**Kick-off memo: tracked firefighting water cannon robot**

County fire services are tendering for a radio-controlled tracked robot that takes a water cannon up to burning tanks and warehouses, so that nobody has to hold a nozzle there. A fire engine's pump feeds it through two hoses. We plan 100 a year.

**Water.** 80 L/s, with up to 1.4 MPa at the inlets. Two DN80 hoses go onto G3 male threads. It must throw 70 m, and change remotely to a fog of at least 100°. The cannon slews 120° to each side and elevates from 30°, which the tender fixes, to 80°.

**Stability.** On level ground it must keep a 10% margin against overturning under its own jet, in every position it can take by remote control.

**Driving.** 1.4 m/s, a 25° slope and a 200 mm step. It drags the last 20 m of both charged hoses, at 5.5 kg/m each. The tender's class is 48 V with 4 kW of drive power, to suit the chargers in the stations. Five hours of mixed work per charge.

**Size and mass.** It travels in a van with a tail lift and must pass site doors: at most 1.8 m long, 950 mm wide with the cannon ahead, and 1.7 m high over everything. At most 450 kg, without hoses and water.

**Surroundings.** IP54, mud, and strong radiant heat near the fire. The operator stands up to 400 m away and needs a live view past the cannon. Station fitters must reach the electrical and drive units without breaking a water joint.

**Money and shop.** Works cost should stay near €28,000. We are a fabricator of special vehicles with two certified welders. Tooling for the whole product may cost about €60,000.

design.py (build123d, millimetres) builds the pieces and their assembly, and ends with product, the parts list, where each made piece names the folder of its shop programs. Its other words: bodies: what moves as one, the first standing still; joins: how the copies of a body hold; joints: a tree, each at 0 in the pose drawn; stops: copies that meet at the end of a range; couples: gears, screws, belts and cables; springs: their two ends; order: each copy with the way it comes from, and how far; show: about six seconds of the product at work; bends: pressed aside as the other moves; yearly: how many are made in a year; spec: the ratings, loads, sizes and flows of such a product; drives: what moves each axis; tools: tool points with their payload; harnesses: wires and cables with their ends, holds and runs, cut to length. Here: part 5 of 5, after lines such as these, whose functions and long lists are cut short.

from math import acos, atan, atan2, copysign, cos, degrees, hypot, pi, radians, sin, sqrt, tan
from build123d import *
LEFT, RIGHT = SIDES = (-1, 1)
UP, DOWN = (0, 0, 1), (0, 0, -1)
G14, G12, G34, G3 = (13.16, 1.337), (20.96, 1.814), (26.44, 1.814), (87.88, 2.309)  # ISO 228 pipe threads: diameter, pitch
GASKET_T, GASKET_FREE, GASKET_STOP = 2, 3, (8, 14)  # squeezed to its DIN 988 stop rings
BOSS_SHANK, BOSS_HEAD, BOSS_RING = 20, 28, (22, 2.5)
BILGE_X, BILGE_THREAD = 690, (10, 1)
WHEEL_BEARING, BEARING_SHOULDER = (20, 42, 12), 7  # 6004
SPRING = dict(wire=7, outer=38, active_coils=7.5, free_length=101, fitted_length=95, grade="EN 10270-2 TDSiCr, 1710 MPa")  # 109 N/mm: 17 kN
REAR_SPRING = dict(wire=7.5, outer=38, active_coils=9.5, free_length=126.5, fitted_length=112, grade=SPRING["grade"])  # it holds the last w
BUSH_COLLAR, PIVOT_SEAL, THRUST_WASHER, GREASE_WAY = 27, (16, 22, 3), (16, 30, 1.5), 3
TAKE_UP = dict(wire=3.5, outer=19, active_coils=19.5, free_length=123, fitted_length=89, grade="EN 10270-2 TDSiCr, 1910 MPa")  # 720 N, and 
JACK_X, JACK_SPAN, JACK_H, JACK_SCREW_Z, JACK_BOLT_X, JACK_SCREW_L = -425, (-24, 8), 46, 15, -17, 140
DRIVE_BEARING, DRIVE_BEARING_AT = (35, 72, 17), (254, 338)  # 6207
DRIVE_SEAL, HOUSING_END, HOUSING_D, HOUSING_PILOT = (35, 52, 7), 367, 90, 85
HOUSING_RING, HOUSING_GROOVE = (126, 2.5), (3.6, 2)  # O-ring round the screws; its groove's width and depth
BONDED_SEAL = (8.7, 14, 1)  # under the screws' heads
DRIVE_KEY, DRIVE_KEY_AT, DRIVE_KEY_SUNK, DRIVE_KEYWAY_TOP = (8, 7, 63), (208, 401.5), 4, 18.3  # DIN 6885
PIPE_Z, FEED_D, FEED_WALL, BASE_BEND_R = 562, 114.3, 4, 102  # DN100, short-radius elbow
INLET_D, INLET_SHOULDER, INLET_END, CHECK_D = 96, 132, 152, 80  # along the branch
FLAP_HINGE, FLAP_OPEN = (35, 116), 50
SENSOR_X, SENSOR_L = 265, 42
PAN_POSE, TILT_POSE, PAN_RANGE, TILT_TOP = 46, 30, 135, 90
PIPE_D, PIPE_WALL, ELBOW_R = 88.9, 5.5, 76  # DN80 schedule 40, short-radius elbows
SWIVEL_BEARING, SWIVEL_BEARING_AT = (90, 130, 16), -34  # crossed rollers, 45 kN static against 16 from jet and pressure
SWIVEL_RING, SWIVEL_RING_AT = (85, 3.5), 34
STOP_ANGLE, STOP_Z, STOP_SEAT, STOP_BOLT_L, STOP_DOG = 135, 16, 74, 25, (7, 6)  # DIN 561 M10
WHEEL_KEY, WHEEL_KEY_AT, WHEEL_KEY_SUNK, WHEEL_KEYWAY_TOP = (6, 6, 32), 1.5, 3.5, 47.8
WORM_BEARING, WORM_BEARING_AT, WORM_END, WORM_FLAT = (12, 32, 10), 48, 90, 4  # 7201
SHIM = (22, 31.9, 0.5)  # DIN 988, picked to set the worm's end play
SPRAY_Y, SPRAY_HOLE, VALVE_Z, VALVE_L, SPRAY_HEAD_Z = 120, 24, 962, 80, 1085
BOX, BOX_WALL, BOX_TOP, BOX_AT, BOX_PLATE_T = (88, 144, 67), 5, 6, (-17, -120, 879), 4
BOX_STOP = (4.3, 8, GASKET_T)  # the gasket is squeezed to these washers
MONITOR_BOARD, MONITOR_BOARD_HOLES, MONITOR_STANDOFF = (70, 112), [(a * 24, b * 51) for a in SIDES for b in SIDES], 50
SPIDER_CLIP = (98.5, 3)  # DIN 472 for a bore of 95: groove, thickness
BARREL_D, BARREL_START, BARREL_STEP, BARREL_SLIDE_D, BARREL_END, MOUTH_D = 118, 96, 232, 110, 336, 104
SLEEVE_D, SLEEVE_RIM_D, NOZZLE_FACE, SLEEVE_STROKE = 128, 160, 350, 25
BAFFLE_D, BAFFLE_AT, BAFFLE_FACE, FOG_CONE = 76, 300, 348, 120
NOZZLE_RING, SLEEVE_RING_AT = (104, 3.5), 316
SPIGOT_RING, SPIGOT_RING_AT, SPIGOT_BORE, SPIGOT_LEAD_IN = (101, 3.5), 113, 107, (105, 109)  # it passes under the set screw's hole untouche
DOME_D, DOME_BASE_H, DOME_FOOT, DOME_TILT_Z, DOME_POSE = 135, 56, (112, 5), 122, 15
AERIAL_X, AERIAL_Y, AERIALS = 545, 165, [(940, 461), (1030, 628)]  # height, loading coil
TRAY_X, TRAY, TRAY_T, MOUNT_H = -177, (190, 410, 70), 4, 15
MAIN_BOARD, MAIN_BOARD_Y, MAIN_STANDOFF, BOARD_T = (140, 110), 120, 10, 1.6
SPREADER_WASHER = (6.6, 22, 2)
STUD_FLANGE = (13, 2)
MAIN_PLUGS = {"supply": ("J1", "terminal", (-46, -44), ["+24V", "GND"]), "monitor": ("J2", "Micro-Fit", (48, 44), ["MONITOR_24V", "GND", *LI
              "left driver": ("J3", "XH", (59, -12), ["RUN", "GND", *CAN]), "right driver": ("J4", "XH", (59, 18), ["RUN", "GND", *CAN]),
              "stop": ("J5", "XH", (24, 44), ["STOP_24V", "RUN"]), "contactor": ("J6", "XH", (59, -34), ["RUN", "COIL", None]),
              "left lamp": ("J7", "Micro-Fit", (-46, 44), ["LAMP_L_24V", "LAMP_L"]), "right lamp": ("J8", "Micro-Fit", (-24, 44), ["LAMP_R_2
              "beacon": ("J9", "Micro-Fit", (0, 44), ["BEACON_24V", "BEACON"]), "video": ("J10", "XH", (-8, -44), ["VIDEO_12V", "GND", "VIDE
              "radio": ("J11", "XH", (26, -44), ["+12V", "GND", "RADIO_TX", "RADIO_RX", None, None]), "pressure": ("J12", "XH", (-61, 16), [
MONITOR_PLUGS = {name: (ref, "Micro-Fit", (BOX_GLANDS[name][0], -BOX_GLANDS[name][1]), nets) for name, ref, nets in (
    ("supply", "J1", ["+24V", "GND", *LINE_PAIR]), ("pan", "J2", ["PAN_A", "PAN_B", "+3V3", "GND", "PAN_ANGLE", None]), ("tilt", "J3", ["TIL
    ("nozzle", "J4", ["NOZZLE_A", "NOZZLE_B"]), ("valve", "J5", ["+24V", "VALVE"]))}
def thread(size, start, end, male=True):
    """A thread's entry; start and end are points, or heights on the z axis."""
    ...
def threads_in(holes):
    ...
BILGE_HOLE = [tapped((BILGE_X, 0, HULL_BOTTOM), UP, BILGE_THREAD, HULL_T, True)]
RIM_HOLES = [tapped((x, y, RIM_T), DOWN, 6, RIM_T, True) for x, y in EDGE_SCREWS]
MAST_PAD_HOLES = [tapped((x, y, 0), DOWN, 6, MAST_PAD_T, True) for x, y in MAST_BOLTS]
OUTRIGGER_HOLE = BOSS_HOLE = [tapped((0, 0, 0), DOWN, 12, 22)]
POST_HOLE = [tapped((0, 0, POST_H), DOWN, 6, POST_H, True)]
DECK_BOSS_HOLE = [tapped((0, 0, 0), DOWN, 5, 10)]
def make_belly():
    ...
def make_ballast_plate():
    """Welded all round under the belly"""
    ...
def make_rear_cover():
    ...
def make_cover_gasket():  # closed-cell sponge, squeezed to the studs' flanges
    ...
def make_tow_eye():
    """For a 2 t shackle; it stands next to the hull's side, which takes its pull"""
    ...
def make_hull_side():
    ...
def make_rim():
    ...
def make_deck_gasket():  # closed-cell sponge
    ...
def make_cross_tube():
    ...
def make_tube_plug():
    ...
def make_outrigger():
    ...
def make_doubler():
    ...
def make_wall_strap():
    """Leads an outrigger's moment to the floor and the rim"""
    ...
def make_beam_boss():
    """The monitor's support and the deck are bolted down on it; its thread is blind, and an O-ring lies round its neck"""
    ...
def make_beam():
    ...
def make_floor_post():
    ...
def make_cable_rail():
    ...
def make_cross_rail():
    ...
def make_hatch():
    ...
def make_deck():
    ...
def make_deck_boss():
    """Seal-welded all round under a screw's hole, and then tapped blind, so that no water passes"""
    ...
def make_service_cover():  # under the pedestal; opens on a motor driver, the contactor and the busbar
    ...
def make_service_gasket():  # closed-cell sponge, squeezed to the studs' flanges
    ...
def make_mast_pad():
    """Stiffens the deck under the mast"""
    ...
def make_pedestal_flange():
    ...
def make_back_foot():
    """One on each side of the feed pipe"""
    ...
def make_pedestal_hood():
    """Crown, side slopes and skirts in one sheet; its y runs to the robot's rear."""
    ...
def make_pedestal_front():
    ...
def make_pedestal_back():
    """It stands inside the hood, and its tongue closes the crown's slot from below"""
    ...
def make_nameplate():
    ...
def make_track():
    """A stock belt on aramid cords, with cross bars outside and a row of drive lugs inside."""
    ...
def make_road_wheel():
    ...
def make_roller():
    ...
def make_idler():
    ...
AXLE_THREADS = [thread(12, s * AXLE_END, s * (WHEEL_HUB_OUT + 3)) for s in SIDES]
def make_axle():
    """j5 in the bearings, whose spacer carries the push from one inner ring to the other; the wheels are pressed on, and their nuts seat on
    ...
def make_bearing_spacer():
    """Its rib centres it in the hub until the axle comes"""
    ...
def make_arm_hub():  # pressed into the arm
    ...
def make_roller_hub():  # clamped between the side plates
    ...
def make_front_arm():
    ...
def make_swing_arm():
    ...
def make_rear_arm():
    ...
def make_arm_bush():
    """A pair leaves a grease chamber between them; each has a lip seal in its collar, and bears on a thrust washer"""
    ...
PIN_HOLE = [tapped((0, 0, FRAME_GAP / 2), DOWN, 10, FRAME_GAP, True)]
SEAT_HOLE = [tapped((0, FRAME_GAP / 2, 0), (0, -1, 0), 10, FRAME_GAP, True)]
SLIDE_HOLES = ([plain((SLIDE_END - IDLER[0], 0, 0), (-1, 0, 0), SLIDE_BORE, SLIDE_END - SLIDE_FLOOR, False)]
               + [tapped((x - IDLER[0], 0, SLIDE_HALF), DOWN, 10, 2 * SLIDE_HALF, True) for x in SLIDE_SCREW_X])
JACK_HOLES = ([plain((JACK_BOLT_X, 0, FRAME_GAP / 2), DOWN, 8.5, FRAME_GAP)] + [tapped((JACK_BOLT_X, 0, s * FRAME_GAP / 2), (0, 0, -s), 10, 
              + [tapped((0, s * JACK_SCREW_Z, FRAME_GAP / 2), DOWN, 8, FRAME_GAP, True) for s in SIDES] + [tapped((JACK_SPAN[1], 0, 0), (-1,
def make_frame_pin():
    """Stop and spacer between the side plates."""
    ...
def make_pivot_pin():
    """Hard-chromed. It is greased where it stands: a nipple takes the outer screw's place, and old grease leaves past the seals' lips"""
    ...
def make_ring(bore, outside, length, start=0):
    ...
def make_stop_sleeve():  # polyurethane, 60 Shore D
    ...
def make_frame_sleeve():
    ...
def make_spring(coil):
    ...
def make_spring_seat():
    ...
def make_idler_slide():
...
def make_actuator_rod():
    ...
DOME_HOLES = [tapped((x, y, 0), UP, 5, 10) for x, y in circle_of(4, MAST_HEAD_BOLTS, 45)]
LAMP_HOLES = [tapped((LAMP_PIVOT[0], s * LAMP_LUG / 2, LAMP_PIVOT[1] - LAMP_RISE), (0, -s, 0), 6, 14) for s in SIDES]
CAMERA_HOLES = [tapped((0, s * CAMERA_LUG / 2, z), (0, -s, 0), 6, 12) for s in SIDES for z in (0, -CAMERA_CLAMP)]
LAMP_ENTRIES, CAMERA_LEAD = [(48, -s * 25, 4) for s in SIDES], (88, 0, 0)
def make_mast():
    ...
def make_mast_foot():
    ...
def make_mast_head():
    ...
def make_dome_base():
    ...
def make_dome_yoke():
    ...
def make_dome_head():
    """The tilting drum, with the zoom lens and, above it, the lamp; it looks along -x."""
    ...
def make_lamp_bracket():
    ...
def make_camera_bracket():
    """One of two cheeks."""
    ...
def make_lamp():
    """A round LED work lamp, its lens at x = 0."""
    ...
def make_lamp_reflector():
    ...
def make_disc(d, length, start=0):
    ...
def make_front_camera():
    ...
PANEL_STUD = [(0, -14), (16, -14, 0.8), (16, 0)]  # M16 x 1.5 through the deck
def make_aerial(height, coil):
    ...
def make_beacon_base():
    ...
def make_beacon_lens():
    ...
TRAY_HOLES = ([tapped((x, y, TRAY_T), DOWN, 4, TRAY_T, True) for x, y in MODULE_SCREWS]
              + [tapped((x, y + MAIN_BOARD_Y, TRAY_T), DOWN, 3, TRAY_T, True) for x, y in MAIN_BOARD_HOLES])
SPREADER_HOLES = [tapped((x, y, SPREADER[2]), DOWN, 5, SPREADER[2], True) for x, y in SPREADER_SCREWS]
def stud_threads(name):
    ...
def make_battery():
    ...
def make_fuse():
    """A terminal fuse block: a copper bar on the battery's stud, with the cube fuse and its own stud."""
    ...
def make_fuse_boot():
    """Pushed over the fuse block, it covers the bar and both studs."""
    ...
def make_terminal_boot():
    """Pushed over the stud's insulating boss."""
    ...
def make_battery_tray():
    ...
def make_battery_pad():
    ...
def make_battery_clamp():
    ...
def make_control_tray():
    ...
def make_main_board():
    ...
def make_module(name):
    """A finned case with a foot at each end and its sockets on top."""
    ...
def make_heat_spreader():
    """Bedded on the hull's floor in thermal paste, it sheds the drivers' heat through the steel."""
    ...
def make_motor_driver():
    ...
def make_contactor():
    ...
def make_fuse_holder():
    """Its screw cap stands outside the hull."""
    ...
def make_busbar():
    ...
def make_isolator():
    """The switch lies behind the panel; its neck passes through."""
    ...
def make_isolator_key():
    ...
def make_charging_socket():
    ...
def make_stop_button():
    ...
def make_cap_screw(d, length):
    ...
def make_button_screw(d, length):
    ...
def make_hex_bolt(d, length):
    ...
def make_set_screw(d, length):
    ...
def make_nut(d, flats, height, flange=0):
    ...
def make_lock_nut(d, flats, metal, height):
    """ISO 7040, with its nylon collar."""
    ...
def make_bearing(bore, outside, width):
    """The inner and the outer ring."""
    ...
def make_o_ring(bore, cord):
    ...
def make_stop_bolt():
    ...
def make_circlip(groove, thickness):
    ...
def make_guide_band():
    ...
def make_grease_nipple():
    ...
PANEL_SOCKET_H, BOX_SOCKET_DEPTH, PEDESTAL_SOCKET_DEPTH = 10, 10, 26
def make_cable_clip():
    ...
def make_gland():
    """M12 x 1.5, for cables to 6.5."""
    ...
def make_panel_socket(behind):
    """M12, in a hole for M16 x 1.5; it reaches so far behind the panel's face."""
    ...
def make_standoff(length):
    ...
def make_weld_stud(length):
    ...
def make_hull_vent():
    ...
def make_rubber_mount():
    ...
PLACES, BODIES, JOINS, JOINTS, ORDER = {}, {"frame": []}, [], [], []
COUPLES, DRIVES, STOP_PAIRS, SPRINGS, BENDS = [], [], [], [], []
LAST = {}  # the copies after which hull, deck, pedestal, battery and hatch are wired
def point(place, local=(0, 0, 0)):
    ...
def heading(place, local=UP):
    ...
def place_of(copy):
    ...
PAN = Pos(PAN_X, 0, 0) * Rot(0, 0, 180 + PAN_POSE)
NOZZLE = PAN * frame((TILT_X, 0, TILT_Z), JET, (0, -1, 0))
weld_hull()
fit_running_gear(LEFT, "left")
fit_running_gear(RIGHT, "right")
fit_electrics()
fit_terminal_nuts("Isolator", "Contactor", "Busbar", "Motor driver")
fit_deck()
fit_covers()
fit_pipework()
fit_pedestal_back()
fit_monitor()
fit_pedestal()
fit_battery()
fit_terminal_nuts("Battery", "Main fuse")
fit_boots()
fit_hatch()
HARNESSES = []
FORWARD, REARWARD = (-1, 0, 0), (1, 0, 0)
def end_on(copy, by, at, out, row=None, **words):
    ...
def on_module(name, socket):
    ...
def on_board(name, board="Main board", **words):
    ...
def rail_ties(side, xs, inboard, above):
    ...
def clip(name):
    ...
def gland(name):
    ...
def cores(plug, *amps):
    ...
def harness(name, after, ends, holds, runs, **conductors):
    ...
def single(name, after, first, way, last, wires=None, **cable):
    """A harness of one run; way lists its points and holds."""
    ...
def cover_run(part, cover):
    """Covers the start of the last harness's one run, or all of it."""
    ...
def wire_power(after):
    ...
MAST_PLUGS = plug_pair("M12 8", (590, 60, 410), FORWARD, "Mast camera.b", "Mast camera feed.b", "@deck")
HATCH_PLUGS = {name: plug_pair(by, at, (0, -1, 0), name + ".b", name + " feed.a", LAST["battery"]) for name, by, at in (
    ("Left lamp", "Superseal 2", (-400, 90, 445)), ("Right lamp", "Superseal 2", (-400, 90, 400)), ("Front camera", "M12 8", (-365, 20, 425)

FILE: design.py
def wire_hull(after):
    """Tied to the rails while the hull is open. The deck's units are plugged in through the rear opening."""
    stud_end, ties = (0, 0, PANEL_STUD[0][1]), {f"t{k + 1}": tie for k, tie in enumerate(rail_ties(RIGHT, range(-80, 521, 120), 9, 0))}
    ends = {"flash": on_board("beacon"), "sender": on_module("Video transmitter", "aerial"), "aerial": end_on("Video aerial-1", "SMA", stud_end, DOWN, after="@deck"),
            "beacon": end_on("Beacon base-1", "M8 3", stud_end, DOWN, after="@deck")}
    harness("Signal loom", after, ends, ties, [["flash", *ties, "beacon"], ["sender", [-110, 40, 400], "t2"], ["t5", "aerial"]], cables=[
        {"kind": "2x0.34 cable", "d": 4.4, "from": "flash", "to": "beacon", "cores": cores(MAIN_PLUGS["beacon"], 0.15, 0.15)},
        {"kind": "coax RG316", "d": 2.6, "from": "sender", "to": "aerial"}])
    single("Mast camera feed", after, on_module("Video transmitter", "mast"), [[-110, 60, 395], *rail_ties(RIGHT, range(70, 551, 120), 0, -7.2), [700, 140, 390]], MAST_PLUGS[1], kind="Cat6", d=6, amps=1)
    single("Data coax", after, on_module("Data radio", "aerial"), [[-150, -120, 420], *rail_ties(LEFT, (-20, 90, 260, 420), 0, 5.5)],
           end_on("Data aerial-1", "SMA", stud_end, DOWN, after="@deck"), kind="coax RG316", d=2.6)
    for name, tie in (("Left lamp", rail_ties(RIGHT, [-310], 0, 7.3)), ("Right lamp", rail_ties(RIGHT, [-330], 7.3, 0))):
        single(name + " feed", after, HATCH_PLUGS[name][1], tie, on_board(name.lower()), kind="2x0.75 silicone cable", d=6.2, cores=cores(MAIN_PLUGS[name.lower()], 0.75, 0.75))
    single("Front camera feed", after, HATCH_PLUGS["Front camera"][1], [[-310, 130, 420], [-230, 40, 400]], on_module("Video transmitter", "front"), kind="Cat6", d=6, amps=0.3)


def wire_deck(after):
    """Threaded through the deck's glands on the bench, and plugged onto the main board through the empty battery bay."""
    on_main = lambda name: on_board(name, fitted_in_place=True, after="@deck")
    single("Mast camera", after, end_on("Mast camera base-1", "lead", (0, 0, 0), DOWN), [gland("mast")], MAST_PLUGS[0], kind="Cat6", d=6, amps=1)
    single("Monitor feed", after, end_on("Pedestal socket-1", "M12 power", (0, 0, -PEDESTAL_SOCKET_DEPTH), DOWN, exit=list(FORWARD), keyed="pins inside the pedestal, sockets outside"), [[-110, 40, 560], gland("deck"), [-110, 170, 380]], on_main("monitor"),
           kind="4x0.75 cable", d=6.4, cores=cores(MAIN_PLUGS["monitor"], 5, 5))
    single("Stop lead", after, end_on("Stop button-1", "M8 3", (0, 0, -40), DOWN, exit=list(FORWARD)), [[120, 160, 515], [-60, 160, 515], gland("stop"), [-130, 130, 380]], on_main("stop"),
           kind="2x0.34 silicone cable", d=6, cores=cores(MAIN_PLUGS["stop"], 0.4, 0.4))
    single("Pressure lead", after, end_on("Pressure sensor-1", "M12 4", (0, 0, SENSOR_L), UP, exit=list(FORWARD), after="@pipework"), [[0, -155, 515], gland("pressure"), [-260, 0, 380]], on_main("pressure"),
           kind="2x0.34 screened cable", d=6, cores=cores(MAIN_PLUGS["pressure"], 0.02, 0.02))


def wire_hatch(after):
    """The leads are held under the hatch, clear of the battery's poles; their loops hang behind the battery, so that the hatch can be stood up and unplugged."""
    for k, (name, way) in enumerate((("Left lamp", [[-370, -45, 465], [-345, -85, 455], [-385, -85, 445], [-400, -30, 445]]), ("Right lamp", [[-350, 25, 465], [-330, -25, 455], [-385, -30, 415]]))):
        single(name, after, end_on(f"Lamp-{k + 1}", "lead", LAMP_ENTRIES[k], (0, -SIDES[k], 0)), [gland(name.lower()), clip(name.lower()), *way], HATCH_PLUGS[name][0],
               kind="2x0.75 silicone cable", d=6.2, cores=cores(MAIN_PLUGS[name.lower()], 0.75, 0.75))
    single("Front camera", after, end_on("Front camera-1", "lead", CAMERA_LEAD, REARWARD), [gland("camera"), [-400, -10, 390], [-380, -80, 340], [-365, -90, 410]], HATCH_PLUGS["Front camera"][0],
           kind="Cat6", d=6, amps=0.3)
    cover_run(slice(0, 3), "orange sleeve")  # glass-silicone fire sleeve


def wire_monitor(after):
    at = lambda *local: point(PAN, local)
    in_box = lambda name: on_board(name, "Monitor board", fitted_in_place=True)
    supply = cores(MONITOR_PLUGS["supply"], 5, 5)
    single("Box lead", after, on_board("supply", "Monitor board"), [], end_on("Box socket-1", "lead", (0, 0, -BOX_SOCKET_DEPTH), DOWN),
           [[net, "a." + pin, "b." + pin, "0.75 mm2 silicone " + colour, amps] for net, pin, _, colour, amps in supply])
    # A torsion cable in a glass-silicone fire sleeve: its loop lies on the pedestal, and wraps round the neck either way.
    single("Pan loop", LAST["pedestal"], end_on("Box socket-1", "M12 power", (0, 0, PANEL_SOCKET_H), UP, exit=heading(PAN, FORWARD)), [at(-110, -50, 830), clip("pan"), [130, 10, 660], [280, 45, 660], [200, 165, 620]],
           end_on("Pedestal socket-1", "M12 power", (0, 0, PANEL_SOCKET_H), UP, exit=list(REARWARD)), kind="4x0.75 robot cable", d=6.4, cores=supply)
    cover_run(slice(None), "sleeve")
    leads = {"pan": ("Pan motor-1", PAN_MOTOR_LEAD, FORWARD, 2.5, [at(15, -157, 760), at(45, -152, 685), at(85, -120, 664), at(122, -98, 705)]),
             "tilt": ("Tilt motor-1", TILT_MOTOR_LEAD, FORWARD, 2.5, [at(25, -60, 822), at(56, 0, 835), at(75, 66, 862), clip("tilt"), at(200, 88, 825)]),
             "nozzle": ("Nozzle actuator-1", ACTUATOR_LEAD, DOWN, 0.7, [at(50, -115, 810), at(200, -98, 800)]),
             "valve": ("Spray valve coil-1", VALVE_LEAD, DOWN, 0.45, [at(-45, -60, 825), at(-58, -20, 860), at(-40, 15, 920)])}
    for name, (copy, lead, out, amps, way) in leads.items():
        wired = cores(MONITOR_PLUGS[name], amps, amps)
        single(name.title() + " cable", after, in_box(name), [gland(name), *way], end_on(copy, "lead", lead, out), kind=f"{len(wired)}x0.5 silicone cable", d=6.2, cores=wired)
    single("Receiver lead", after, {"board": "Monitor board-1", "ref": "J6", "exit": heading(PAN, (0, 1, 0))}, [], end_on("Stub aerial-1", "lead", (0, 0, -BOX_TOP), DOWN), kind="coax 1.13", d=1.1)


wire_power(LAST["hull"])
wire_hull(LAST["hull"])
wire_deck(LAST["deck"])
wire_hatch(LAST["hatch"])
wire_monitor("Monitor board-1")


# ---------------------------------------------------------------- pieces

S235, S355, C45, STAINLESS = "mild steel S235", "structural steel S355", "steel C45", "stainless steel 304"  # the castings are of its cast grade CF8
ALLOY, SHEET_ALLOY, BRONZE, NYLON = "aluminium 6061-T6", "aluminium 5052-H32", "phosphor bronze", "PA6-GF30"
BLACK, ORANGE, ZINC, BLASTED, ANODISED = "black paint", "#f8661a paint", "zinc steel", "stainless steel", "#1b1b1d anodised"
TRACK_MOTOR = "brushless gear motor 48 V 2 kW, 8.8 N m, 3200 rpm top, bevel reducer 20:1 with hollow shaft 30, encoder, thermistor, spring brake 24 V of 16 N m with latching hand release"
PAN_MOTOR = "bevel gear motor 24 V 60 W, 6 N m at 56 rpm, through shaft, multi-turn absolute encoder over 64 turns, IP67"
TILT_MOTOR = "planetary gear motor 24 V 60 W, 6 N m at 56 rpm, multi-turn absolute encoder over 64 turns, IP67"
ACTUATOR = "tubular linear actuator 24 V 15 W, 1000 N at 4 mm/s, stroke 25, end switches, IP67"
CROSSED_ROLLERS = "crossed roller bearing RB9016 UU, 90 x 130 x 16, sealed, 45 kN static"
DOME = "zoom camera with pan and tilt servo motors, 12 V 12 W, IP66"
CHECK_VALVE, LAMP, CAMERA = "swing check valve insert DN80 PN25, stainless", "work lamp 24 V 18 W with seven LEDs, IP67", "stainless bullet camera 12 V 3 W, IP68"
FLASHER, ISOLATOR = "flashing beacon lamp 24 V 3 W with red LEDs, IP65", "battery isolator switch 48 V 200 A with key and panel gasket, IP66"


def made(folder, material, finish, threads=(), **words):
    return {"folder": folder, "material": material, "finish": finish, **({"threads": threads} if threads else {}), **words}


def bought(name, material=None, finish=None, grams=None, threads=None, **words):
    return {key: value for key, value in dict(bought=name, material=material, finish=finish, grams=grams, threads=threads, **words).items() if value}


def nut(name, size, height, grams, material=STAINLESS):
    return bought(name, material, BLASTED, grams, [thread(size, 0, height, False)])


def copies(name, shape):
    return [place * shape for place in PLACES[name]]


PIECES = {
    "Belly": made("belly", S235, BLACK, threads_in(BILGE_HOLE)),
    "Ballast plate": made("ballast_plate", S235, BLACK),
    "Hull side": made("hull_side", S355, BLACK),
    "Rim": made("rim", S235, BLACK, threads_in(RIM_HOLES)),
    "Floor post": made("floor_post", S235, BLACK, threads_in(POST_HOLE)),
    "Battery tray": made("battery_tray", S235, BLACK),
    "Cross tube": made("cross_tube", S355, BLACK),
    "Tube plug": made("tube_plug", S355, BLACK, threads_in(OUTRIGGER_HOLE)),
    "Doubler": made("doubler", S355, BLACK),
    "Outrigger": made("outrigger", S355, BLACK, threads_in(OUTRIGGER_HOLE)),
    "Cable rail": made("cable_rail", S235, BLACK),
    "Cross rail": made("cross_rail", S235, BLACK),
    "Wall strap": made("wall_strap", S355, BLACK),
    "Tow eye": made("tow_eye", S355, BLACK),
    "Beam": made("beam", S355, BLACK),
    "Beam boss": made("beam_boss", S355, BLACK, threads_in(BOSS_HOLE)),
    "Deck gasket": made("deck_gasket", "foam", "black rubber"),
    "Cover gasket": made("cover_gasket", "foam", "black rubber"),
    "Rear cover": made("rear_cover", S235, BLACK),
    "Deck": made("deck", S235, ORANGE),
    "Mast pad": made("mast_pad", S235, ORANGE, threads_in(MAST_PAD_HOLES)),
    "Hatch": made("hatch", S235, ORANGE),
    "Deck boss": made("deck_boss", S235, ORANGE, threads_in(DECK_BOSS_HOLE)),
    "Service cover": made("service_cover", S235, ORANGE),
    "Service gasket": made("service_gasket", "foam", "black rubber"),
    "Pedestal flange": made("pedestal_flange", S235, ORANGE),
    "Pedestal hood": made("pedestal_hood", S235, ORANGE),
    "Pedestal front": made("pedestal_front", S235, ORANGE),
    "Pedestal back": made("pedestal_back", S235, ORANGE),
    "Back foot": made("back_foot", S235, ORANGE),
    "Nameplate": made("nameplate", SHEET_ALLOY, "aluminium"),
    "Road wheel": made("road_wheel", NYLON, "black plastic"),
    "Roller": made("roller", NYLON, "black plastic"),
    "Idler": made("idler", NYLON, "black plastic"),
    "Axle": made("axle", C45, ZINC, AXLE_THREADS),
    "Bearing spacer": made("bearing_spacer", S235, "blackened steel"),
    "Side plate": made("side_plate", S355, BLACK),
    "Front arm": made("front_arm", S355, BLACK),
    "Swing arm": made("swing_arm", S355, BLACK),
    "Rear arm": made("rear_arm", S355, BLACK),
    "Arm hub": made("arm_hub", S355, "blackened steel"),
    "Roller hub": made("roller_hub", S355, "blackened steel"),
    "Arm bush": made("arm_bush", BRONZE, "bronze"),
    "Frame pin": made("frame_pin", C45, ZINC, threads_in(PIN_HOLE)),
    "Pivot pin": made("pivot_pin", C45, "chrome", threads_in(PIN_HOLE)),
    "Stop sleeve": made("stop_sleeve", "TPE", "black rubber"),
    "Frame sleeve": made("frame_sleeve", S235, ZINC),
    "Spring": made("spring", "spring steel", "black paint"),
    "Rear spring": made("rear_spring", "spring steel", "black paint"),
    "Spring seat": made("spring_seat", ALLOY, ANODISED, threads_in(SEAT_HOLE)),
    "Idler slide": made("idler_slide", C45, "blackened steel", threads_in(SLIDE_HOLES)),
    "Slide bush": made("slide_bush", BRONZE, "bronze"),
    "Take-up spring": made("take_up_spring", "spring steel", ZINC),
    "Plunger": made("plunger", STAINLESS, BLASTED),
    "Jack block": made("jack_block", ALLOY, ANODISED, threads_in(JACK_HOLES)),
    "Sprocket": made("sprocket", S355, BLACK),
    "Sprocket ring": made("sprocket_ring", S355, BLACK),
    "Sprocket hub": made("sprocket_hub", C45, BLACK, threads_in(SPROCKET_HUB_HOLES)),
    "Drive shaft": made("drive_shaft", "alloy steel 42CrMo4", "steel", threads_in(SHAFT_HOLE)),
    "Drive housing": made("drive_housing", ALLOY, ANODISED),
    "End washer": made("end_washer", S235, BLACK),
    "Monitor support": made("monitor_support", STAINLESS, BLASTED),
    "Saddle": made("saddle", STAINLESS, BLASTED),
    "Support cheek": made("support_cheek", STAINLESS, BLASTED),
    "Feed pipe": made("feed_pipe", STAINLESS, BLASTED),
    "Pipe rest": made("pipe_rest", STAINLESS, BLASTED),
    "Y piece": made("y_piece", STAINLESS, BLASTED, threads_in(WYE_HOLES)),

    "Inlet": made("inlet", STAINLESS, BLASTED, INLET_THREAD),
    "Pan tail": made("pan_tail", STAINLESS, BLASTED, TAIL_THREAD),
    "Tilt tail": made("tilt_tail", STAINLESS, BLASTED, TAIL_THREAD),
    "Swivel body": made("swivel_body", STAINLESS, BLASTED, BODY_THREAD + threads_in(SWIVEL_PORTS + WORM_BOSS_HOLES)),
    "Ring nut": made("ring_nut", ALLOY, "#8b8f99 anodised", RING_NUT_THREAD),
    "Stop collar": made("stop_collar", C45, "blackened steel"),
    "Tail nut": made("tail_nut", ALLOY, ANODISED, TAIL_NUT_THREAD),
    "Felt ring": made("felt_ring", "felt", "felt"),
    "Worm": made("worm", "alloy steel 42CrMo4", "steel"),
    "Worm cap": made("worm_cap", ALLOY, ANODISED),
    "Motor plate": made("motor_plate", ALLOY, ANODISED, threads_in(MOTOR_PLATE_HOLES)),
    "Inspection cap": made("inspection_cap", ALLOY, ANODISED, INSPECTION_THREAD),
    "Handwheel": made("handwheel", "PA12", "black plastic"),
    "Loop": made("loop", STAINLESS, BLASTED),
    "Top spool": made("top_spool", STAINLESS, BLASTED, threads_in(SPOOL_SCREW_HOLES)),
    "Port boss": made("port_boss", STAINLESS, BLASTED, threads_in(PORT_THREAD)),
    "Spray boss": made("spray_boss", STAINLESS, BLASTED, SPRAY_BOSS_THREAD),
    "Spray nipple": made("spray_nipple", STAINLESS, BLASTED, SPRAY_NIPPLE_THREADS),
    "Spray head": made("spray_head", ALLOY, ANODISED, SPRAY_STUD + threads_in(SPRAY_HEAD_BORE)),
    "Spray cap": made("spray_cap", ALLOY, ANODISED, threads_in(SPRAY_CAP_HOLE)),
    "Lifting bail": made("lifting_bail", S355, BLACK),
    "Bail pad": made("bail_pad", STAINLESS, BLASTED, threads_in(BAIL_HOLES)),
    "Box stay": made("box_stay", STAINLESS, BLASTED),
    "Box plate": made("box_plate", STAINLESS, BLASTED, threads_in(BOX_PLATE_HOLES)),
    "Monitor box": made("monitor_box", ALLOY, ANODISED, threads_in(BOX_HOLES + AERIAL_HOLE + BOX_FRONT_HOLES)),
    "Box gasket": made("box_gasket", "foam", "black rubber"),
    "Monitor board": made("monitor_board", "FR4", "green plastic"),
    "Nozzle spigot": made("nozzle_spigot", STAINLESS, BLASTED, SPIGOT_THREAD),
    "Barrel": made("barrel", ALLOY, ANODISED, BARREL_THREAD + threads_in(BARREL_HOLES)),
    "Pattern sleeve": made("pattern_sleeve", ALLOY, ANODISED, threads_in(SLEEVE_HOLES)),
    "Spider": made("spider", STAINLESS, BLASTED),
    "Baffle stem": made("baffle_stem", STAINLESS, BLASTED, STEM_THREADS),
    "Baffle": made("baffle", ALLOY, "#8b8f99 anodised", threads_in(BAFFLE_HOLE)),
    "Sleeve lug": made("sleeve_lug", STAINLESS, BLASTED),
    "Mast": made("mast", S235, BLACK),
    "Mast foot": made("mast_foot", S235, BLACK),
    "Mast head": made("mast_head", S235, BLACK),
    "Lamp bracket": made("lamp_bracket", S235, BLACK),
    "Camera bracket": made("camera_bracket", STAINLESS, BLASTED),
    "Battery pad": made("battery_pad", "rubber EPDM", "black rubber"),
    "Battery clamp": made("battery_clamp", S235, ZINC),
    "Control tray": made("control_tray", SHEET_ALLOY, "aluminium", threads_in(TRAY_HOLES)),
    "Heat spreader": made("heat_spreader", SHEET_ALLOY, "aluminium", threads_in(SPREADER_HOLES)),
    "Main board": made("main_board", "FR4", "green plastic"),
    "Drive motor": bought(TRACK_MOTOR, "aluminium", "dark grey paint", 21500, threads_in(REDUCER_HOLES)),
    "Drive motor output": bought(TRACK_MOTOR, "steel", "steel", 1300),
    "Track": bought("endless rubber track 150 x 60 x 57 links, on aramid cords, with drive lugs", "rubber CR", "black rubber", 9500),
    "Drive bearing inner ring": bought("ball bearing 6207-2RS", "steel", "steel", 90),
    "Drive bearing outer ring": bought("ball bearing 6207-2RS", "steel", "steel", 200),
    "Wheel bearing inner ring": bought("ball bearing 6004-2RS C3", "steel", "steel", 22),
    "Wheel bearing outer ring": bought("ball bearing 6004-2RS C3", "steel", "steel", 47),
    "Worm bearing inner ring": bought("angular contact ball bearing 7201-2RS", "steel", "steel", 12),
    "Worm bearing outer ring": bought("angular contact ball bearing 7201-2RS", "steel", "steel", 25),
    "Swivel bearing inner ring": bought(CROSSED_ROLLERS, "steel", "steel", 230),
    "Swivel bearing outer ring": bought(CROSSED_ROLLERS, "steel", "steel", 520),
    "Worm wheel": bought("stock throated worm wheel, module 2, 56 teeth, for a single right-hand worm of 24, bore 90 H7 with keyway", BRONZE, "bronze", 680),
    "Circlip": bought("internal circlip DIN 472 72 x 2.5", "spring steel", "blackened steel", 18, flexible=True),
    "Spider circlip": bought("stainless internal circlip DIN 472 95 x 3", STAINLESS, BLASTED, 36, flexible=True),
    "Shaft seal": bought("lip seal with dust lip TC 35 x 52 x 7, NBR", "rubber NBR", "black rubber", 14),
    "Pivot seal": bought("lip seal G 16 x 22 x 3, NBR", "rubber NBR", "black rubber", 1.3),
    "Thrust washer": bought("self-lubricating thrust washer 16 x 30 x 1.5", "acetal (POM)", "dark grey plastic", 1.1),
    "Housing O-ring": bought("ORING 126x2.5", "rubber NBR"),
    "Bonded seal": bought("bonded seal M8, 8.7 x 14 x 1, nitrile, 400 bar", "steel", ZINC, 0.6),
    "Boss O-ring": bought("ORING 22x2.5", "rubber EPDM"),
    "Swivel O-ring": bought("ORING 85x3.5", "rubber NBR"),
    "Nozzle O-ring": bought("ORING 104x3.5", "rubber EPDM"),
    "Spigot O-ring": bought("ORING 101x3.5", "rubber EPDM"),
    "Guide band": bought("guide strip 5.6 x 1.5, cut for a bore of 110", "PTFE", "white plastic", 6, flexible=True),
    "Drive key": bought("parallel key DIN6885 A 8 x 7 x 63", C45, "steel", 27),
    "Wheel key": bought("parallel key DIN6885 A 6 x 6 x 32", C45, "steel", 9),
    "Stop ring": bought("shim ring DIN 988 8 x 14 x 2", STAINLESS, BLASTED, 1.6),
    "Worm shim": bought("shim ring DIN 988 22 x 32 x 0.5", "steel", "steel", 1.7),
    "Stop washer": bought("spacer washer 4.3 x 8 x 2", STAINLESS, BLASTED, 0.6),
    "Base elbow": bought("butt-weld elbow DN100 114.3 x 4, 90 degrees, short radius", STAINLESS, BLASTED, 1760),
    "Elbow": bought("butt-weld elbow DN80 88.9 x 5.5, 90 degrees, short radius", STAINLESS, BLASTED, 1360),
    "Check valve seat": bought(CHECK_VALVE, STAINLESS, BLASTED, 390),
    "Check valve flap": bought(CHECK_VALVE, STAINLESS, BLASTED, 80),
    "Hose coupling": bought("fire hose snap coupling DN80 PN25, G3 female, with gasket", "aluminium", ANODISED, 480, [thread(G3, INLET_SHOULDER, INLET_END + 2, False)]),
    "Drain cock": bought("mini ball valve G1/2 PN63", STAINLESS, BLASTED, 110, [thread(G12, 0, -11)]),
    "Drain plug": bought("hexagon screw plug G1/4", STAINLESS, BLASTED, 28, [thread(G14, 0, -10)]),
    "Pressure gauge": bought("pressure gauge 63 mm, 0 to 25 bar, back entry G1/4", STAINLESS, "chrome", 210, [thread(G14, 0, -10)]),
    "Pressure sensor": bought("pressure sensor 0 to 25 bar, G1/4, 12 V, 4 to 20 mA, M12 socket, IP67", STAINLESS, BLASTED, 60, [thread(G14, 0, -10)]),
    "Spray valve": bought("solenoid valve G3/4 PN25, 24 V 10 W, normally closed, IP65", STAINLESS, BLASTED, 900, [thread(G34, 0, 17, False), thread(G34, VALVE_L, VALVE_L - 17, False)]),
    "Spray valve coil": bought("solenoid valve G3/4 PN25, 24 V 10 W, normally closed, IP65", "PA6", "black plastic", 250),
    "Grease nipple": bought("stainless lubricating nipple M6, short", STAINLESS, BLASTED, 3, [thread(6, 0, -5.5)]),
    "Pan motor": bought(PAN_MOTOR, "aluminium", BLACK, 1500),
    "Pan motor output": bought(PAN_MOTOR, STAINLESS, BLASTED, 210),
    "Tilt motor": bought(TILT_MOTOR, "aluminium", BLACK, 1100),
    "Tilt motor output": bought(TILT_MOTOR, STAINLESS, BLASTED, 40),
    "Nozzle actuator": bought(ACTUATOR, STAINLESS, BLASTED, 520),
    "Nozzle actuator rod": bought(ACTUATOR, STAINLESS, BLASTED, 70, threads_in(ROD_HOLE)),
    "Handwheel pin": bought("ISO2338 4x30", STAINLESS, BLASTED),
    "Mast camera base": bought(DOME, "aluminium", BLACK, 900, threads_in(DOME_HOLES)),
    "Mast camera yoke": bought(DOME, "aluminium", BLACK, 600),
    "Mast camera head": bought(DOME, "aluminium", BLACK, 550),
    "Lamp": bought(LAMP, "aluminium", BLACK, 420, threads_in(LAMP_HOLES)),
    "Lamp reflector": bought(LAMP, "PC", "chrome", 30),
    "Front camera": bought(CAMERA, STAINLESS, BLASTED, 650, threads_in(CAMERA_HOLES)),
    "Front camera window": bought(CAMERA, "glass", "dark grey plastic", 5),
    "Beacon base": bought(FLASHER, "ABS", "black plastic", 160, [thread((16, 1.5), 0, -14)]),
    "Beacon lens": bought(FLASHER, "PC", "#b0101c plastic", 50),
    "Data aerial": bought("whip aerial 433 MHz, through-panel base with SMA", STAINLESS, "blackened steel", 220, [thread((16, 1.5), 0, -14)]),
    "Video aerial": bought("whip aerial 580 MHz, through-panel base with SMA", STAINLESS, "blackened steel", 230, [thread((16, 1.5), 0, -14)]),
    "Stub aerial": bought("stub aerial 868 MHz, M6 stud, with lead", "TPE", "black plastic", 12, [thread(6, 0, -BOX_TOP)]),
    "Breather": bought("membrane vent M8 x 1, IP68", STAINLESS, BLASTED, 7, [thread((8, 1), 0, -5)]),
    "Hull vent": bought("membrane vent M24 x 1.5 that bursts at 0.1 bar, IP67", STAINLESS, BLASTED, 55, [thread((24, 1.5), 0, -10)]),
    "Bilge plug": bought("socket screw plug DIN 906 M10 x 1", STAINLESS, BLASTED, 3, [thread(BILGE_THREAD, 0, -8)]),
    "Light guide": bought("panel light guide for a hole of 3 mm", "PC", "white plastic", 0.1),
    "Battery": bought("LiFePO4 battery 48 V 105 Ah, 15 cells, with BMS protection, thermistor, fused charge port and two handles", "steel", "#27507a paint", 41000, stud_threads("Battery")),
    "Main fuse": bought("terminal fuse block with fuse 58 V 125 A", "copper", "red plastic", 110, stud_threads("Main fuse")),
    "Fuse boot": bought("insulating boot for a terminal fuse block", "silicone", "red plastic", 24),
    "Terminal boot": bought("insulating boot for an M8 battery stud", "silicone", "black rubber", 7),
    "Converter fuse": bought("panel fuse holder with screw cap, gasket and leads, IP67, with fuse 10 x 38, 250 V DC 15 A", NYLON, "black plastic", 45, [thread((22, 1.5), 0, -16)]),
    "Isolator": bought(ISOLATOR, NYLON, "black plastic", 260, [thread((22, 1.5), 0, 14)] + stud_threads("Isolator")),
    "Isolator key": bought(ISOLATOR, NYLON, "red plastic", 15),
    "Charging socket": bought("charging socket 2-pole 60 V 25 A with cap, IP67", "zinc", "black plastic", 70, [thread((24, 1.5), 0, -28)]),
    "Stop button": bought("emergency stop button 22 mm, 40 mm head, twist release, 1 NC, M8 socket, IP65", "PA6", "red plastic", 50, [thread((22, 1.5), 0, -16)]),
    "Contactor": bought("sealed DC contactor 48 V 200 A with precharge, coil 24 V 4 W", NYLON, "black plastic", 450, stud_threads("Contactor")),
    "Busbar": bought("busbar 4 x M8, 250 A", "copper", "black plastic", 300, stud_threads("Busbar")),
    "Motor driver": bought("brushless motor driver 48 V, 50 A, 120 A peak, CAN, brake output, IP65", "aluminium", "aluminium", 1300, stud_threads("Motor driver")),
    "Converter": bought("DC-DC converter 48 V to 24 V 15 A, IP67", "aluminium", "aluminium", 560),
    "Video transmitter": bought("two-channel HD video transmitter 12 V 10 W, each camera's supply limited against a short", "aluminium", ANODISED, 300),
    "Data radio": bought("data radio 433 MHz 12 V 2 W, UART", "aluminium", ANODISED, 140),
    "Rubber mount": bought("rubber buffer 20 x 15, M6 male and female", "rubber NR", "black rubber", 14, [thread(6, 0, -10), thread(6, MOUNT_H, MOUNT_H - 9, False)]),
    "Cable gland": bought("long-thread cable gland M12 x 1.5 for cables to 6.5, nickel-plated, IP68", "brass", "nickel-plated", 14, [thread((12, 1.5), 0, -8)]),
    "Pedestal socket": bought("M12 power feed-through connector, 4 pins, 12 A, IP67", "brass", "nickel-plated", 30, [thread((16, 1.5), 0, -9)]),
    "Box socket": bought("M12 power panel connector, 4 pins, 12 A, with leads, IP67", "brass", "nickel-plated", 18, [thread((16, 1.5), 0, -9)]),
    "Cable clip": bought("rubber-lined P-clip 6, for M5", STAINLESS, BLASTED, 3),
    "Gland nut": nut("gland locknut M12 x 1.5", (12, 1.5), 3, 2, "brass"),
    "Panel nut M16": nut("panel nut M16 x 1.5", (16, 1.5), 5, 8),
    "Panel nut M22": nut("panel nut M22 x 1.5", (22, 1.5), 5, 10),
    "Panel nut M24": nut("panel nut M24 x 1.5", (24, 1.5), 5, 12),
    "Flange nut": nut("flange lock nut M12, DIN 6927", 12, 12, 20),
    "Small flange nut": nut("flange lock nut M6, DIN 6927", 6, 6, 3),
    "Terminal nut": bought("ISO7040 M8", STAINLESS, BLASTED),
    "Stem nut": bought("ISO7040 M12", STAINLESS, BLASTED),
    "Short standoff": bought("hexagon standoff M3 x 10, male and female", "brass", "brass", 2, [thread(3, 0, -6), thread(3, MAIN_STANDOFF, MAIN_STANDOFF - 7, False)]),
    "Long standoff": bought("hexagon standoff M3 x 50, male and female", "brass", "brass", 11, [thread(3, 0, -6), thread(3, MONITOR_STANDOFF, MONITOR_STANDOFF - 7, False)]),
    "Tie rod": bought("ROD M6x260"),
    "Weld stud": bought("weld stud M6 x 14 with a large flange 13 x 2", S235, ZINC, 4.5, [thread(6, 14, STUD_FLANGE[1] + 1)]),
    "Long weld stud": bought("weld stud M6 x 20 with a large flange 13 x 2", S235, ZINC, 6, [thread(6, 20, STUD_FLANGE[1] + 1)]),
    "Spreader washer": bought("washer 6.6 x 22 x 2, ISO 7094", S235, ZINC, 5),
    "Frame screw": bought("ISO7380 M10x20", STAINLESS, BLASTED),
    "Slide screw": bought("ISO7380 M10x16", STAINLESS, BLASTED),
    "Jack block screw": bought("ISO7380 M8x20", STAINLESS, BLASTED),
    "Jack screw": bought("ISO4017 M12x140", STAINLESS, BLASTED),
    "Jack nut": bought("ISO4032 M12", STAINLESS, BLASTED),
    "Edge screw": bought("ISO4762 M6x12", STAINLESS, BLASTED),
    "Support bolt": bought("ISO4017 M12x25", STAINLESS, BLASTED),
    "Frame bolt": bought("ISO4762 M12x70", STAINLESS, BLASTED),
    "Housing screw": bought("ISO4762 M8x30", STAINLESS, BLASTED),
    "Sprocket screw": bought("ISO4762 M8x35", STAINLESS, BLASTED),
    "End bolt": bought("ISO4017 M10x20", STAINLESS, BLASTED),
    "Bail bolt": bought("ISO4017 M10x25", STAINLESS, BLASTED),
    "Deck screw": bought("ISO4762 M6x16", STAINLESS, BLASTED),
    "Bracket screw": bought("ISO7380 M6x10", STAINLESS, BLASTED),
    "Foot screw": bought("ISO7380 M5x12", STAINLESS, BLASTED),
    "Lug screw": bought("ISO7380 M5x10", STAINLESS, BLASTED),
    "Unit screw": bought("ISO4762 M5x12", STAINLESS, BLASTED),
    "Module screw": bought("ISO4762 M4x10", STAINLESS, BLASTED),
    "Box screw": bought("ISO4762 M4x16", STAINLESS, BLASTED),
    "Board screw": bought("ISO4762 M3x6", STAINLESS, BLASTED),
    "Ring screw": bought("ISO7380 M5x6", STAINLESS, BLASTED),
    "Barrel set screw": bought("ISO4026 M6x8", STAINLESS, BLASTED),
    "Stop bolt": bought("hexagon set screw with dog point DIN 561 M10 x 25", STAINLESS, BLASTED, 24, [thread(10, 0, STOP_DOG[1] - STOP_BOLT_L)]),
}

if __name__ == "__main__":
    assembly = Compound(children=[
        *copies("Belly", make_belly()),  # Belly
        *copies("Ballast plate", make_ballast_plate()),  # Ballast plate
        *copies("Hull side", make_hull_side()),  # Hull side
        *copies("Rim", make_rim()),  # Rim
        *copies("Floor post", make_floor_post()),  # Floor post
        *copies("Battery tray", make_battery_tray()),  # Battery tray
        *copies("Cross tube", make_cross_tube()),  # Cross tube
        *copies("Tube plug", make_tube_plug()),  # Tube plug
        *copies("Doubler", make_doubler()),  # Doubler
        *copies("Outrigger", make_outrigger()),  # Outrigger
        *copies("Cable rail", make_cable_rail()),  # Cable rail
        *copies("Cross rail", make_cross_rail()),  # Cross rail
        *copies("Wall strap", make_wall_strap()),  # Wall strap
        *copies("Tow eye", make_tow_eye()),  # Tow eye
        *copies("Beam", make_beam()),  # Beam
        *copies("Beam boss", make_beam_boss()),  # Beam boss
        *copies("Deck gasket", make_deck_gasket()),  # Deck gasket
        *copies("Cover gasket", make_cover_gasket()),  # Cover gasket
        *copies("Rear cover", make_rear_cover()),  # Rear cover
        *copies("Deck", make_deck()),  # Deck
        *copies("Mast pad", make_mast_pad()),  # Mast pad
        *copies("Hatch", make_hatch()),  # Hatch
        *copies("Deck boss", make_deck_boss()),  # Deck boss
        *copies("Service cover", make_service_cover()),  # Service cover
        *copies("Service gasket", make_service_gasket()),  # Service gasket
        *copies("Pedestal flange", make_pedestal_flange()),  # Pedestal flange
        *copies("Pedestal hood", make_pedestal_hood()),  # Pedestal hood
        *copies("Pedestal front", make_pedestal_front()),  # Pedestal front
        *copies("Pedestal back", make_pedestal_back()),  # Pedestal back
        *copies("Back foot", make_back_foot()),  # Back foot
        *copies("Nameplate", make_nameplate()),  # Nameplate
        *copies("Track", make_track()),  # Track
        *copies("Road wheel", make_road_wheel()),  # Road wheel
        *copies("Roller", make_roller()),  # Roller
        *copies("Idler", make_idler()),  # Idler
        *copies("Axle", make_axle()),  # Axle
        *copies("Bearing spacer", make_bearing_spacer()),  # Bearing spacer
        *copies("Side plate", make_side_plate()),  # Side plate
        *copies("Front arm", make_front_arm()),  # Front arm
        *copies("Swing arm", make_swing_arm()),  # Swing arm
        *copies("Rear arm", make_rear_arm()),  # Rear arm
        *copies("Arm hub", make_arm_hub()),  # Arm hub
        *copies("Roller hub", make_roller_hub()),  # Roller hub
        *copies("Arm bush", make_arm_bush()),  # Arm bush
        *copies("Frame pin", make_frame_pin()),  # Frame pin
        *copies("Pivot pin", make_pivot_pin()),  # Pivot pin
        *copies("Stop sleeve", make_stop_sleeve()),  # Stop sleeve
        *copies("Frame sleeve", make_frame_sleeve()),  # Frame sleeve
        *copies("Spring", make_spring(SPRING)),  # Spring
        *copies("Rear spring", make_spring(REAR_SPRING)),  # Rear spring
        *copies("Spring seat", make_spring_seat()),  # Spring seat
        *copies("Idler slide", make_idler_slide()),  # Idler slide
        *copies("Slide bush", make_slide_bush()),  # Slide bush
        *copies("Take-up spring", make_spring(TAKE_UP)),  # Take-up spring
        *copies("Plunger", make_plunger()),  # Plunger
        *copies("Jack block", make_jack_block()),  # Jack block
        *copies("Sprocket", make_sprocket()),  # Sprocket
        *copies("Sprocket ring", make_sprocket_ring()),  # Sprocket ring
        *copies("Sprocket hub", make_sprocket_hub()),  # Sprocket hub
        *copies("Drive shaft", make_drive_shaft()),  # Drive shaft
        *copies("Drive housing", make_drive_housing()),  # Drive housing
        *copies("End washer", make_end_washer()),  # End washer
        *copies("Monitor support", make_monitor_support()),  # Monitor support
        *copies("Saddle", make_saddle()),  # Saddle
        *copies("Support cheek", make_support_cheek()),  # Support cheek
        *copies("Feed pipe", make_feed_pipe()),  # Feed pipe
        *copies("Pipe rest", make_pipe_rest()),  # Pipe rest
        *copies("Y piece", make_y_piece()),  # Y piece
        *copies("Inlet", make_inlet()),  # Inlet
        *copies("Pan tail", make_pan_tail()),  # Pan tail
        *copies("Tilt tail", make_tilt_tail()),  # Tilt tail
        *copies("Swivel body", make_swivel_body()),  # Swivel body
        *copies("Ring nut", make_ring_nut()),  # Ring nut
        *copies("Stop collar", make_stop_collar()),  # Stop collar
        *copies("Tail nut", make_tail_nut()),  # Tail nut
        *copies("Felt ring", make_felt_ring()),  # Felt ring
        *copies("Worm wheel", make_worm_wheel()),  # Worm wheel
        *copies("Worm", make_worm()),  # Worm
        *copies("Worm cap", make_worm_cap()),  # Worm cap
        *copies("Motor plate", make_motor_plate()),  # Motor plate
        *copies("Inspection cap", make_inspection_cap()),  # Inspection cap
        *copies("Handwheel", make_handwheel()),  # Handwheel
        *copies("Loop", make_loop()),  # Loop
        *copies("Top spool", make_top_spool()),  # Top spool
        *copies("Port boss", make_port_boss()),  # Port boss
        *copies("Spray boss", make_spray_boss()),  # Spray boss
        *copies("Spray nipple", make_spray_nipple()),  # Spray nipple
        *copies("Spray head", make_spray_head()),  # Spray head
        *copies("Spray cap", make_spray_cap()),  # Spray cap
        *copies("Lifting bail", make_lifting_bail()),  # Lifting bail
        *copies("Bail pad", make_bail_pad()),  # Bail pad
        *copies("Box stay", make_box_stay()),  # Box stay
        *copies("Box plate", make_box_plate()),  # Box plate
        *copies("Monitor box", make_monitor_box()),  # Monitor box
        *copies("Box gasket", make_box_gasket()),  # Box gasket
        *copies("Monitor board", make_monitor_board()),  # Monitor board
        *copies("Nozzle spigot", make_nozzle_spigot()),  # Nozzle spigot
        *copies("Barrel", make_barrel()),  # Barrel
        *copies("Pattern sleeve", make_pattern_sleeve()),  # Pattern sleeve
        *copies("Spider", make_spider()),  # Spider
        *copies("Baffle stem", make_baffle_stem()),  # Baffle stem
        *copies("Baffle", make_baffle()),  # Baffle
        *copies("Sleeve lug", make_sleeve_lug()),  # Sleeve lug
        *copies("Mast", make_mast()),  # Mast
        *copies("Mast foot", make_mast_foot()),  # Mast foot
        *copies("Mast head", make_mast_head()),  # Mast head
        *copies("Lamp bracket", make_lamp_bracket()),  # Lamp bracket
        *copies("Camera bracket", make_camera_bracket()),  # Camera bracket
        *copies("Battery pad", make_battery_pad()),  # Battery pad
        *copies("Battery clamp", make_battery_clamp()),  # Battery clamp
        *copies("Control tray", make_control_tray()),  # Control tray
        *copies("Heat spreader", make_heat_spreader()),  # Heat spreader
        *copies("Main board", make_main_board()),  # Main board
        *copies("Drive motor", make_drive_motor()),  # Drive motor
        *copies("Drive motor output", make_drive_output()),  # Drive motor output
        *copies("Drive bearing inner ring", make_bearing(*DRIVE_BEARING)[0]),  # Drive bearing inner ring
        *copies("Drive bearing outer ring", make_bearing(*DRIVE_BEARING)[1]),  # Drive bearing outer ring
        *copies("Wheel bearing inner ring", make_bearing(*WHEEL_BEARING)[0]),  # Wheel bearing inner ring
        *copies("Wheel bearing outer ring", make_bearing(*WHEEL_BEARING)[1]),  # Wheel bearing outer ring
        *copies("Worm bearing inner ring", make_bearing(*WORM_BEARING)[0]),  # Worm bearing inner ring
        *copies("Worm bearing outer ring", make_bearing(*WORM_BEARING)[1]),  # Worm bearing outer ring
        *copies("Swivel bearing inner ring", make_bearing(*SWIVEL_BEARING)[0]),  # Swivel bearing inner ring
        *copies("Swivel bearing outer ring", make_bearing(*SWIVEL_BEARING)[1]),  # Swivel bearing outer ring
        *copies("Circlip", make_circlip(*CIRCLIP)),  # Circlip
        *copies("Spider circlip", make_circlip(*SPIDER_CLIP)),  # Spider circlip
        *copies("Shaft seal", make_ring(*DRIVE_SEAL)),  # Shaft seal
        *copies("Pivot seal", make_ring(*PIVOT_SEAL)),  # Pivot seal
        *copies("Thrust washer", make_ring(*THRUST_WASHER)),  # Thrust washer
        *copies("Housing O-ring", make_o_ring(*HOUSING_RING)),  # Housing O-ring
        *copies("Bonded seal", make_ring(*BONDED_SEAL)),  # Bonded seal
        *copies("Boss O-ring", make_o_ring(*BOSS_RING)),  # Boss O-ring
        *copies("Swivel O-ring", make_o_ring(*SWIVEL_RING)),  # Swivel O-ring
        *copies("Nozzle O-ring", make_o_ring(*NOZZLE_RING)),  # Nozzle O-ring
        *copies("Spigot O-ring", make_o_ring(*SPIGOT_RING)),  # Spigot O-ring
        *copies("Guide band", make_guide_band()),  # Guide band
        *copies("Drive key", make_key(*DRIVE_KEY)),  # Drive key
        *copies("Wheel key", make_key(*WHEEL_KEY)),  # Wheel key
        *copies("Stop ring", make_ring(*GASKET_STOP, GASKET_T)),  # Stop ring
        *copies("Worm shim", make_ring(*SHIM)),  # Worm shim
        *copies("Stop washer", make_ring(*BOX_STOP)),  # Stop washer
        *copies("Base elbow", make_elbow(FEED_D, FEED_WALL, BASE_BEND_R)),  # Base elbow
        *copies("Elbow", make_elbow(PIPE_D, PIPE_WALL, ELBOW_R)),  # Elbow
        *copies("Check valve seat", make_check_seat()),  # Check valve seat
        *copies("Check valve flap", make_check_flap()),  # Check valve flap
        *copies("Hose coupling", make_hose_coupling()),  # Hose coupling
        *copies("Drain cock", make_drain_cock()),  # Drain cock
        *copies("Drain plug", make_hex_bolt(G14[0], 10)),  # Drain plug
        *copies("Pressure gauge", make_gauge()),  # Pressure gauge
        *copies("Pressure sensor", make_pressure_sensor()),  # Pressure sensor
        *copies("Spray valve", make_spray_valve()),  # Spray valve
        *copies("Spray valve coil", make_spray_valve_coil()),  # Spray valve coil
        *copies("Grease nipple", make_grease_nipple()),  # Grease nipple
        *copies("Pan motor", make_pan_motor()),  # Pan motor
        *copies("Pan motor output", make_pan_output()),  # Pan motor output
        *copies("Tilt motor", make_tilt_motor()),  # Tilt motor
        *copies("Tilt motor output", make_tilt_output()),  # Tilt motor output
        *copies("Nozzle actuator", make_actuator()),  # Nozzle actuator
        *copies("Nozzle actuator rod", make_actuator_rod()),  # Nozzle actuator rod
        *copies("Handwheel pin", make_disc(4, 30)),  # Handwheel pin
        *copies("Mast camera base", make_dome_base()),  # Mast camera base
        *copies("Mast camera yoke", make_dome_yoke()),  # Mast camera yoke
        *copies("Mast camera head", make_dome_head()),  # Mast camera head
        *copies("Lamp", make_lamp()),  # Lamp
        *copies("Lamp reflector", make_lamp_reflector()),  # Lamp reflector
        *copies("Front camera", make_front_camera()),  # Front camera
        *copies("Front camera window", make_disc(36, 2)),  # Front camera window
        *copies("Beacon base", make_beacon_base()),  # Beacon base
        *copies("Beacon lens", make_beacon_lens()),  # Beacon lens
        *copies("Data aerial", make_aerial(*AERIALS[0])),  # Data aerial
        *copies("Video aerial", make_aerial(*AERIALS[1])),  # Video aerial
        *copies("Stub aerial", make_stub_aerial()),  # Stub aerial
        *copies("Breather", make_breather()),  # Breather

        *copies("Hull vent", make_hull_vent()),  # Hull vent
        *copies("Bilge plug", make_set_screw(10, 8)),  # Bilge plug
        *copies("Light guide", make_light_guide()),  # Light guide
        *copies("Battery", make_battery()),  # Battery
        *copies("Main fuse", make_fuse()),  # Main fuse
        *copies("Fuse boot", make_fuse_boot()),  # Fuse boot
        *copies("Terminal boot", make_terminal_boot()),  # Terminal boot
        *copies("Converter fuse", make_fuse_holder()),  # Converter fuse
        *copies("Isolator", make_isolator()),  # Isolator
        *copies("Isolator key", make_isolator_key()),  # Isolator key
        *copies("Charging socket", make_charging_socket()),  # Charging socket
        *copies("Stop button", make_stop_button()),  # Stop button
        *copies("Contactor", make_contactor()),  # Contactor
        *copies("Busbar", make_busbar()),  # Busbar
        *copies("Motor driver", make_motor_driver()),  # Motor driver
        *copies("Converter", make_module("Converter")),  # Converter
        *copies("Video transmitter", make_module("Video transmitter")),  # Video transmitter
        *copies("Data radio", make_module("Data radio")),  # Data radio
        *copies("Rubber mount", make_rubber_mount()),  # Rubber mount
        *copies("Cable gland", make_gland()),  # Cable gland
        *copies("Pedestal socket", make_panel_socket(PEDESTAL_SOCKET_DEPTH)),  # Pedestal socket
        *copies("Box socket", make_panel_socket(BOX_SOCKET_DEPTH)),  # Box socket
        *copies("Cable clip", make_cable_clip()),  # Cable clip
        *copies("Gland nut", make_nut(12, 15, 3)),  # Gland nut
        *copies("Panel nut M16", make_nut(16, 22, 5)),  # Panel nut M16
        *copies("Panel nut M22", make_nut(22, 27, 5)),  # Panel nut M22
        *copies("Panel nut M24", make_nut(24, 30, 5)),  # Panel nut M24
        *copies("Flange nut", make_nut(12, 18, 12, 26)),  # Flange nut
        *copies("Small flange nut", make_nut(6, 10, 6, 14)),  # Small flange nut
        *copies("Terminal nut", make_lock_nut(8, 13, 6.8, 9.2)),  # Terminal nut
        *copies("Stem nut", make_lock_nut(12, 18, 10.8, 14.4)),  # Stem nut
        *copies("Short standoff", make_standoff(MAIN_STANDOFF)),  # Short standoff
        *copies("Long standoff", make_standoff(MONITOR_STANDOFF)),  # Long standoff
        *copies("Tie rod", make_disc(6, 260, -260)),  # Tie rod
        *copies("Weld stud", make_weld_stud(14)),  # Weld stud
        *copies("Long weld stud", make_weld_stud(20)),  # Long weld stud
        *copies("Spreader washer", make_ring(*SPREADER_WASHER)),  # Spreader washer
        *copies("Frame screw", make_button_screw(10, 20)),  # Frame screw
        *copies("Slide screw", make_button_screw(10, 16)),  # Slide screw
        *copies("Jack block screw", make_button_screw(8, 20)),  # Jack block screw
        *copies("Jack screw", make_hex_bolt(12, JACK_SCREW_L)),  # Jack screw
        *copies("Jack nut", make_nut(12, 18, 10.8)),  # Jack nut
        *copies("Edge screw", make_cap_screw(6, 12)),  # Edge screw
        *copies("Support bolt", make_hex_bolt(12, 25)),  # Support bolt
        *copies("Frame bolt", make_cap_screw(12, 70)),  # Frame bolt
        *copies("Housing screw", make_cap_screw(8, 30)),  # Housing screw
        *copies("Sprocket screw", make_cap_screw(8, 35)),  # Sprocket screw
        *copies("End bolt", make_hex_bolt(10, 20)),  # End bolt
        *copies("Bail bolt", make_hex_bolt(10, 25)),  # Bail bolt
        *copies("Deck screw", make_cap_screw(6, 16)),  # Deck screw
        *copies("Bracket screw", make_button_screw(6, 10)),  # Bracket screw
        *copies("Foot screw", make_button_screw(5, 12)),  # Foot screw
        *copies("Lug screw", make_button_screw(5, 10)),  # Lug screw
        *copies("Unit screw", make_cap_screw(5, 12)),  # Unit screw
        *copies("Module screw", make_cap_screw(4, 10)),  # Module screw
        *copies("Box screw", make_cap_screw(4, 16)),  # Box screw
        *copies("Board screw", make_cap_screw(3, 6)),  # Board screw
        *copies("Ring screw", make_button_screw(5, 6)),  # Ring screw
        *copies("Barrel set screw", make_set_screw(6, 8)),  # Barrel set screw
        *copies("Stop bolt", make_stop_bolt()),  # Stop bolt
    ])

product = {
    "name": "Tracked firefighting robot",
    "yearly": 100,
    "pieces": PIECES,
    "bodies": BODIES,
    "joins": JOINS,
    "joints": JOINTS,
    "stops": STOP_PAIRS,
    "couples": COUPLES,
    "springs": SPRINGS,
    "bends": BENDS,
    "drives": DRIVES,
    "harnesses": HARNESSES,
    "tools": [{"on": "Barrel-1", "at": point(NOZZLE, (0, 0, NOZZLE_FACE)), "payload_kg": 2}],  # the water in the outlet; the jet's reaction passes through both axes
    "order": ORDER,
    "show": [{"move": {"left drive": 360, "right drive": 360, "camera pan": -60, "tilt": 20}, "seconds": 2, "steady": True},
             {"move": {"pan": -140, "camera tilt": 25}, "seconds": 1.5},
             {"move": {"pan": -PAN_POSE, "tilt": 55, "sleeve": SLEEVE_STROKE, "camera pan": -DOME_POSE}, "seconds": 1.5},
             {"move": {"pan": 0, "tilt": 0, "sleeve": 0, "camera pan": 0, "camera tilt": 0}, "seconds": 1.5}],
    "spec": {"size": [1550, 940, None], "grams": 440000, "volts": 48, "watts": 4000, "ip": 54, "run_hours": 5, "mates": [["Inlet-1", "G3"], ["Inlet-2", "G3"]],
             "flows": [{"of": "water", "bar": 14, "in": point(place_of(f"Hose coupling-{k + 1}"), (0, 0, INLET_END + 40)), "out": point(NOZZLE, (0, BAFFLE_D / 2 + 2, BARREL_END - 4)),
                        "open": {flap: FLAP_OPEN}, "shut": {flap: 0}} for k, flap in enumerate(("left flap", "right flap"))],
             "loads": [{"on": "Barrel-1", "newtons": 4200, "way": heading(NOZZLE, DOWN), "at": point(NOZZLE, (0, 0, BARREL_END))},  # the jet's reaction with 1.4 MPa at the inlets, of which check valves and bends leave 1.15 at the throat
                       *[{"in": copy, "bar": 14} for copy in ("Y piece-1", "Feed pipe-1", "Loop-1", "Barrel-1")]]},
}
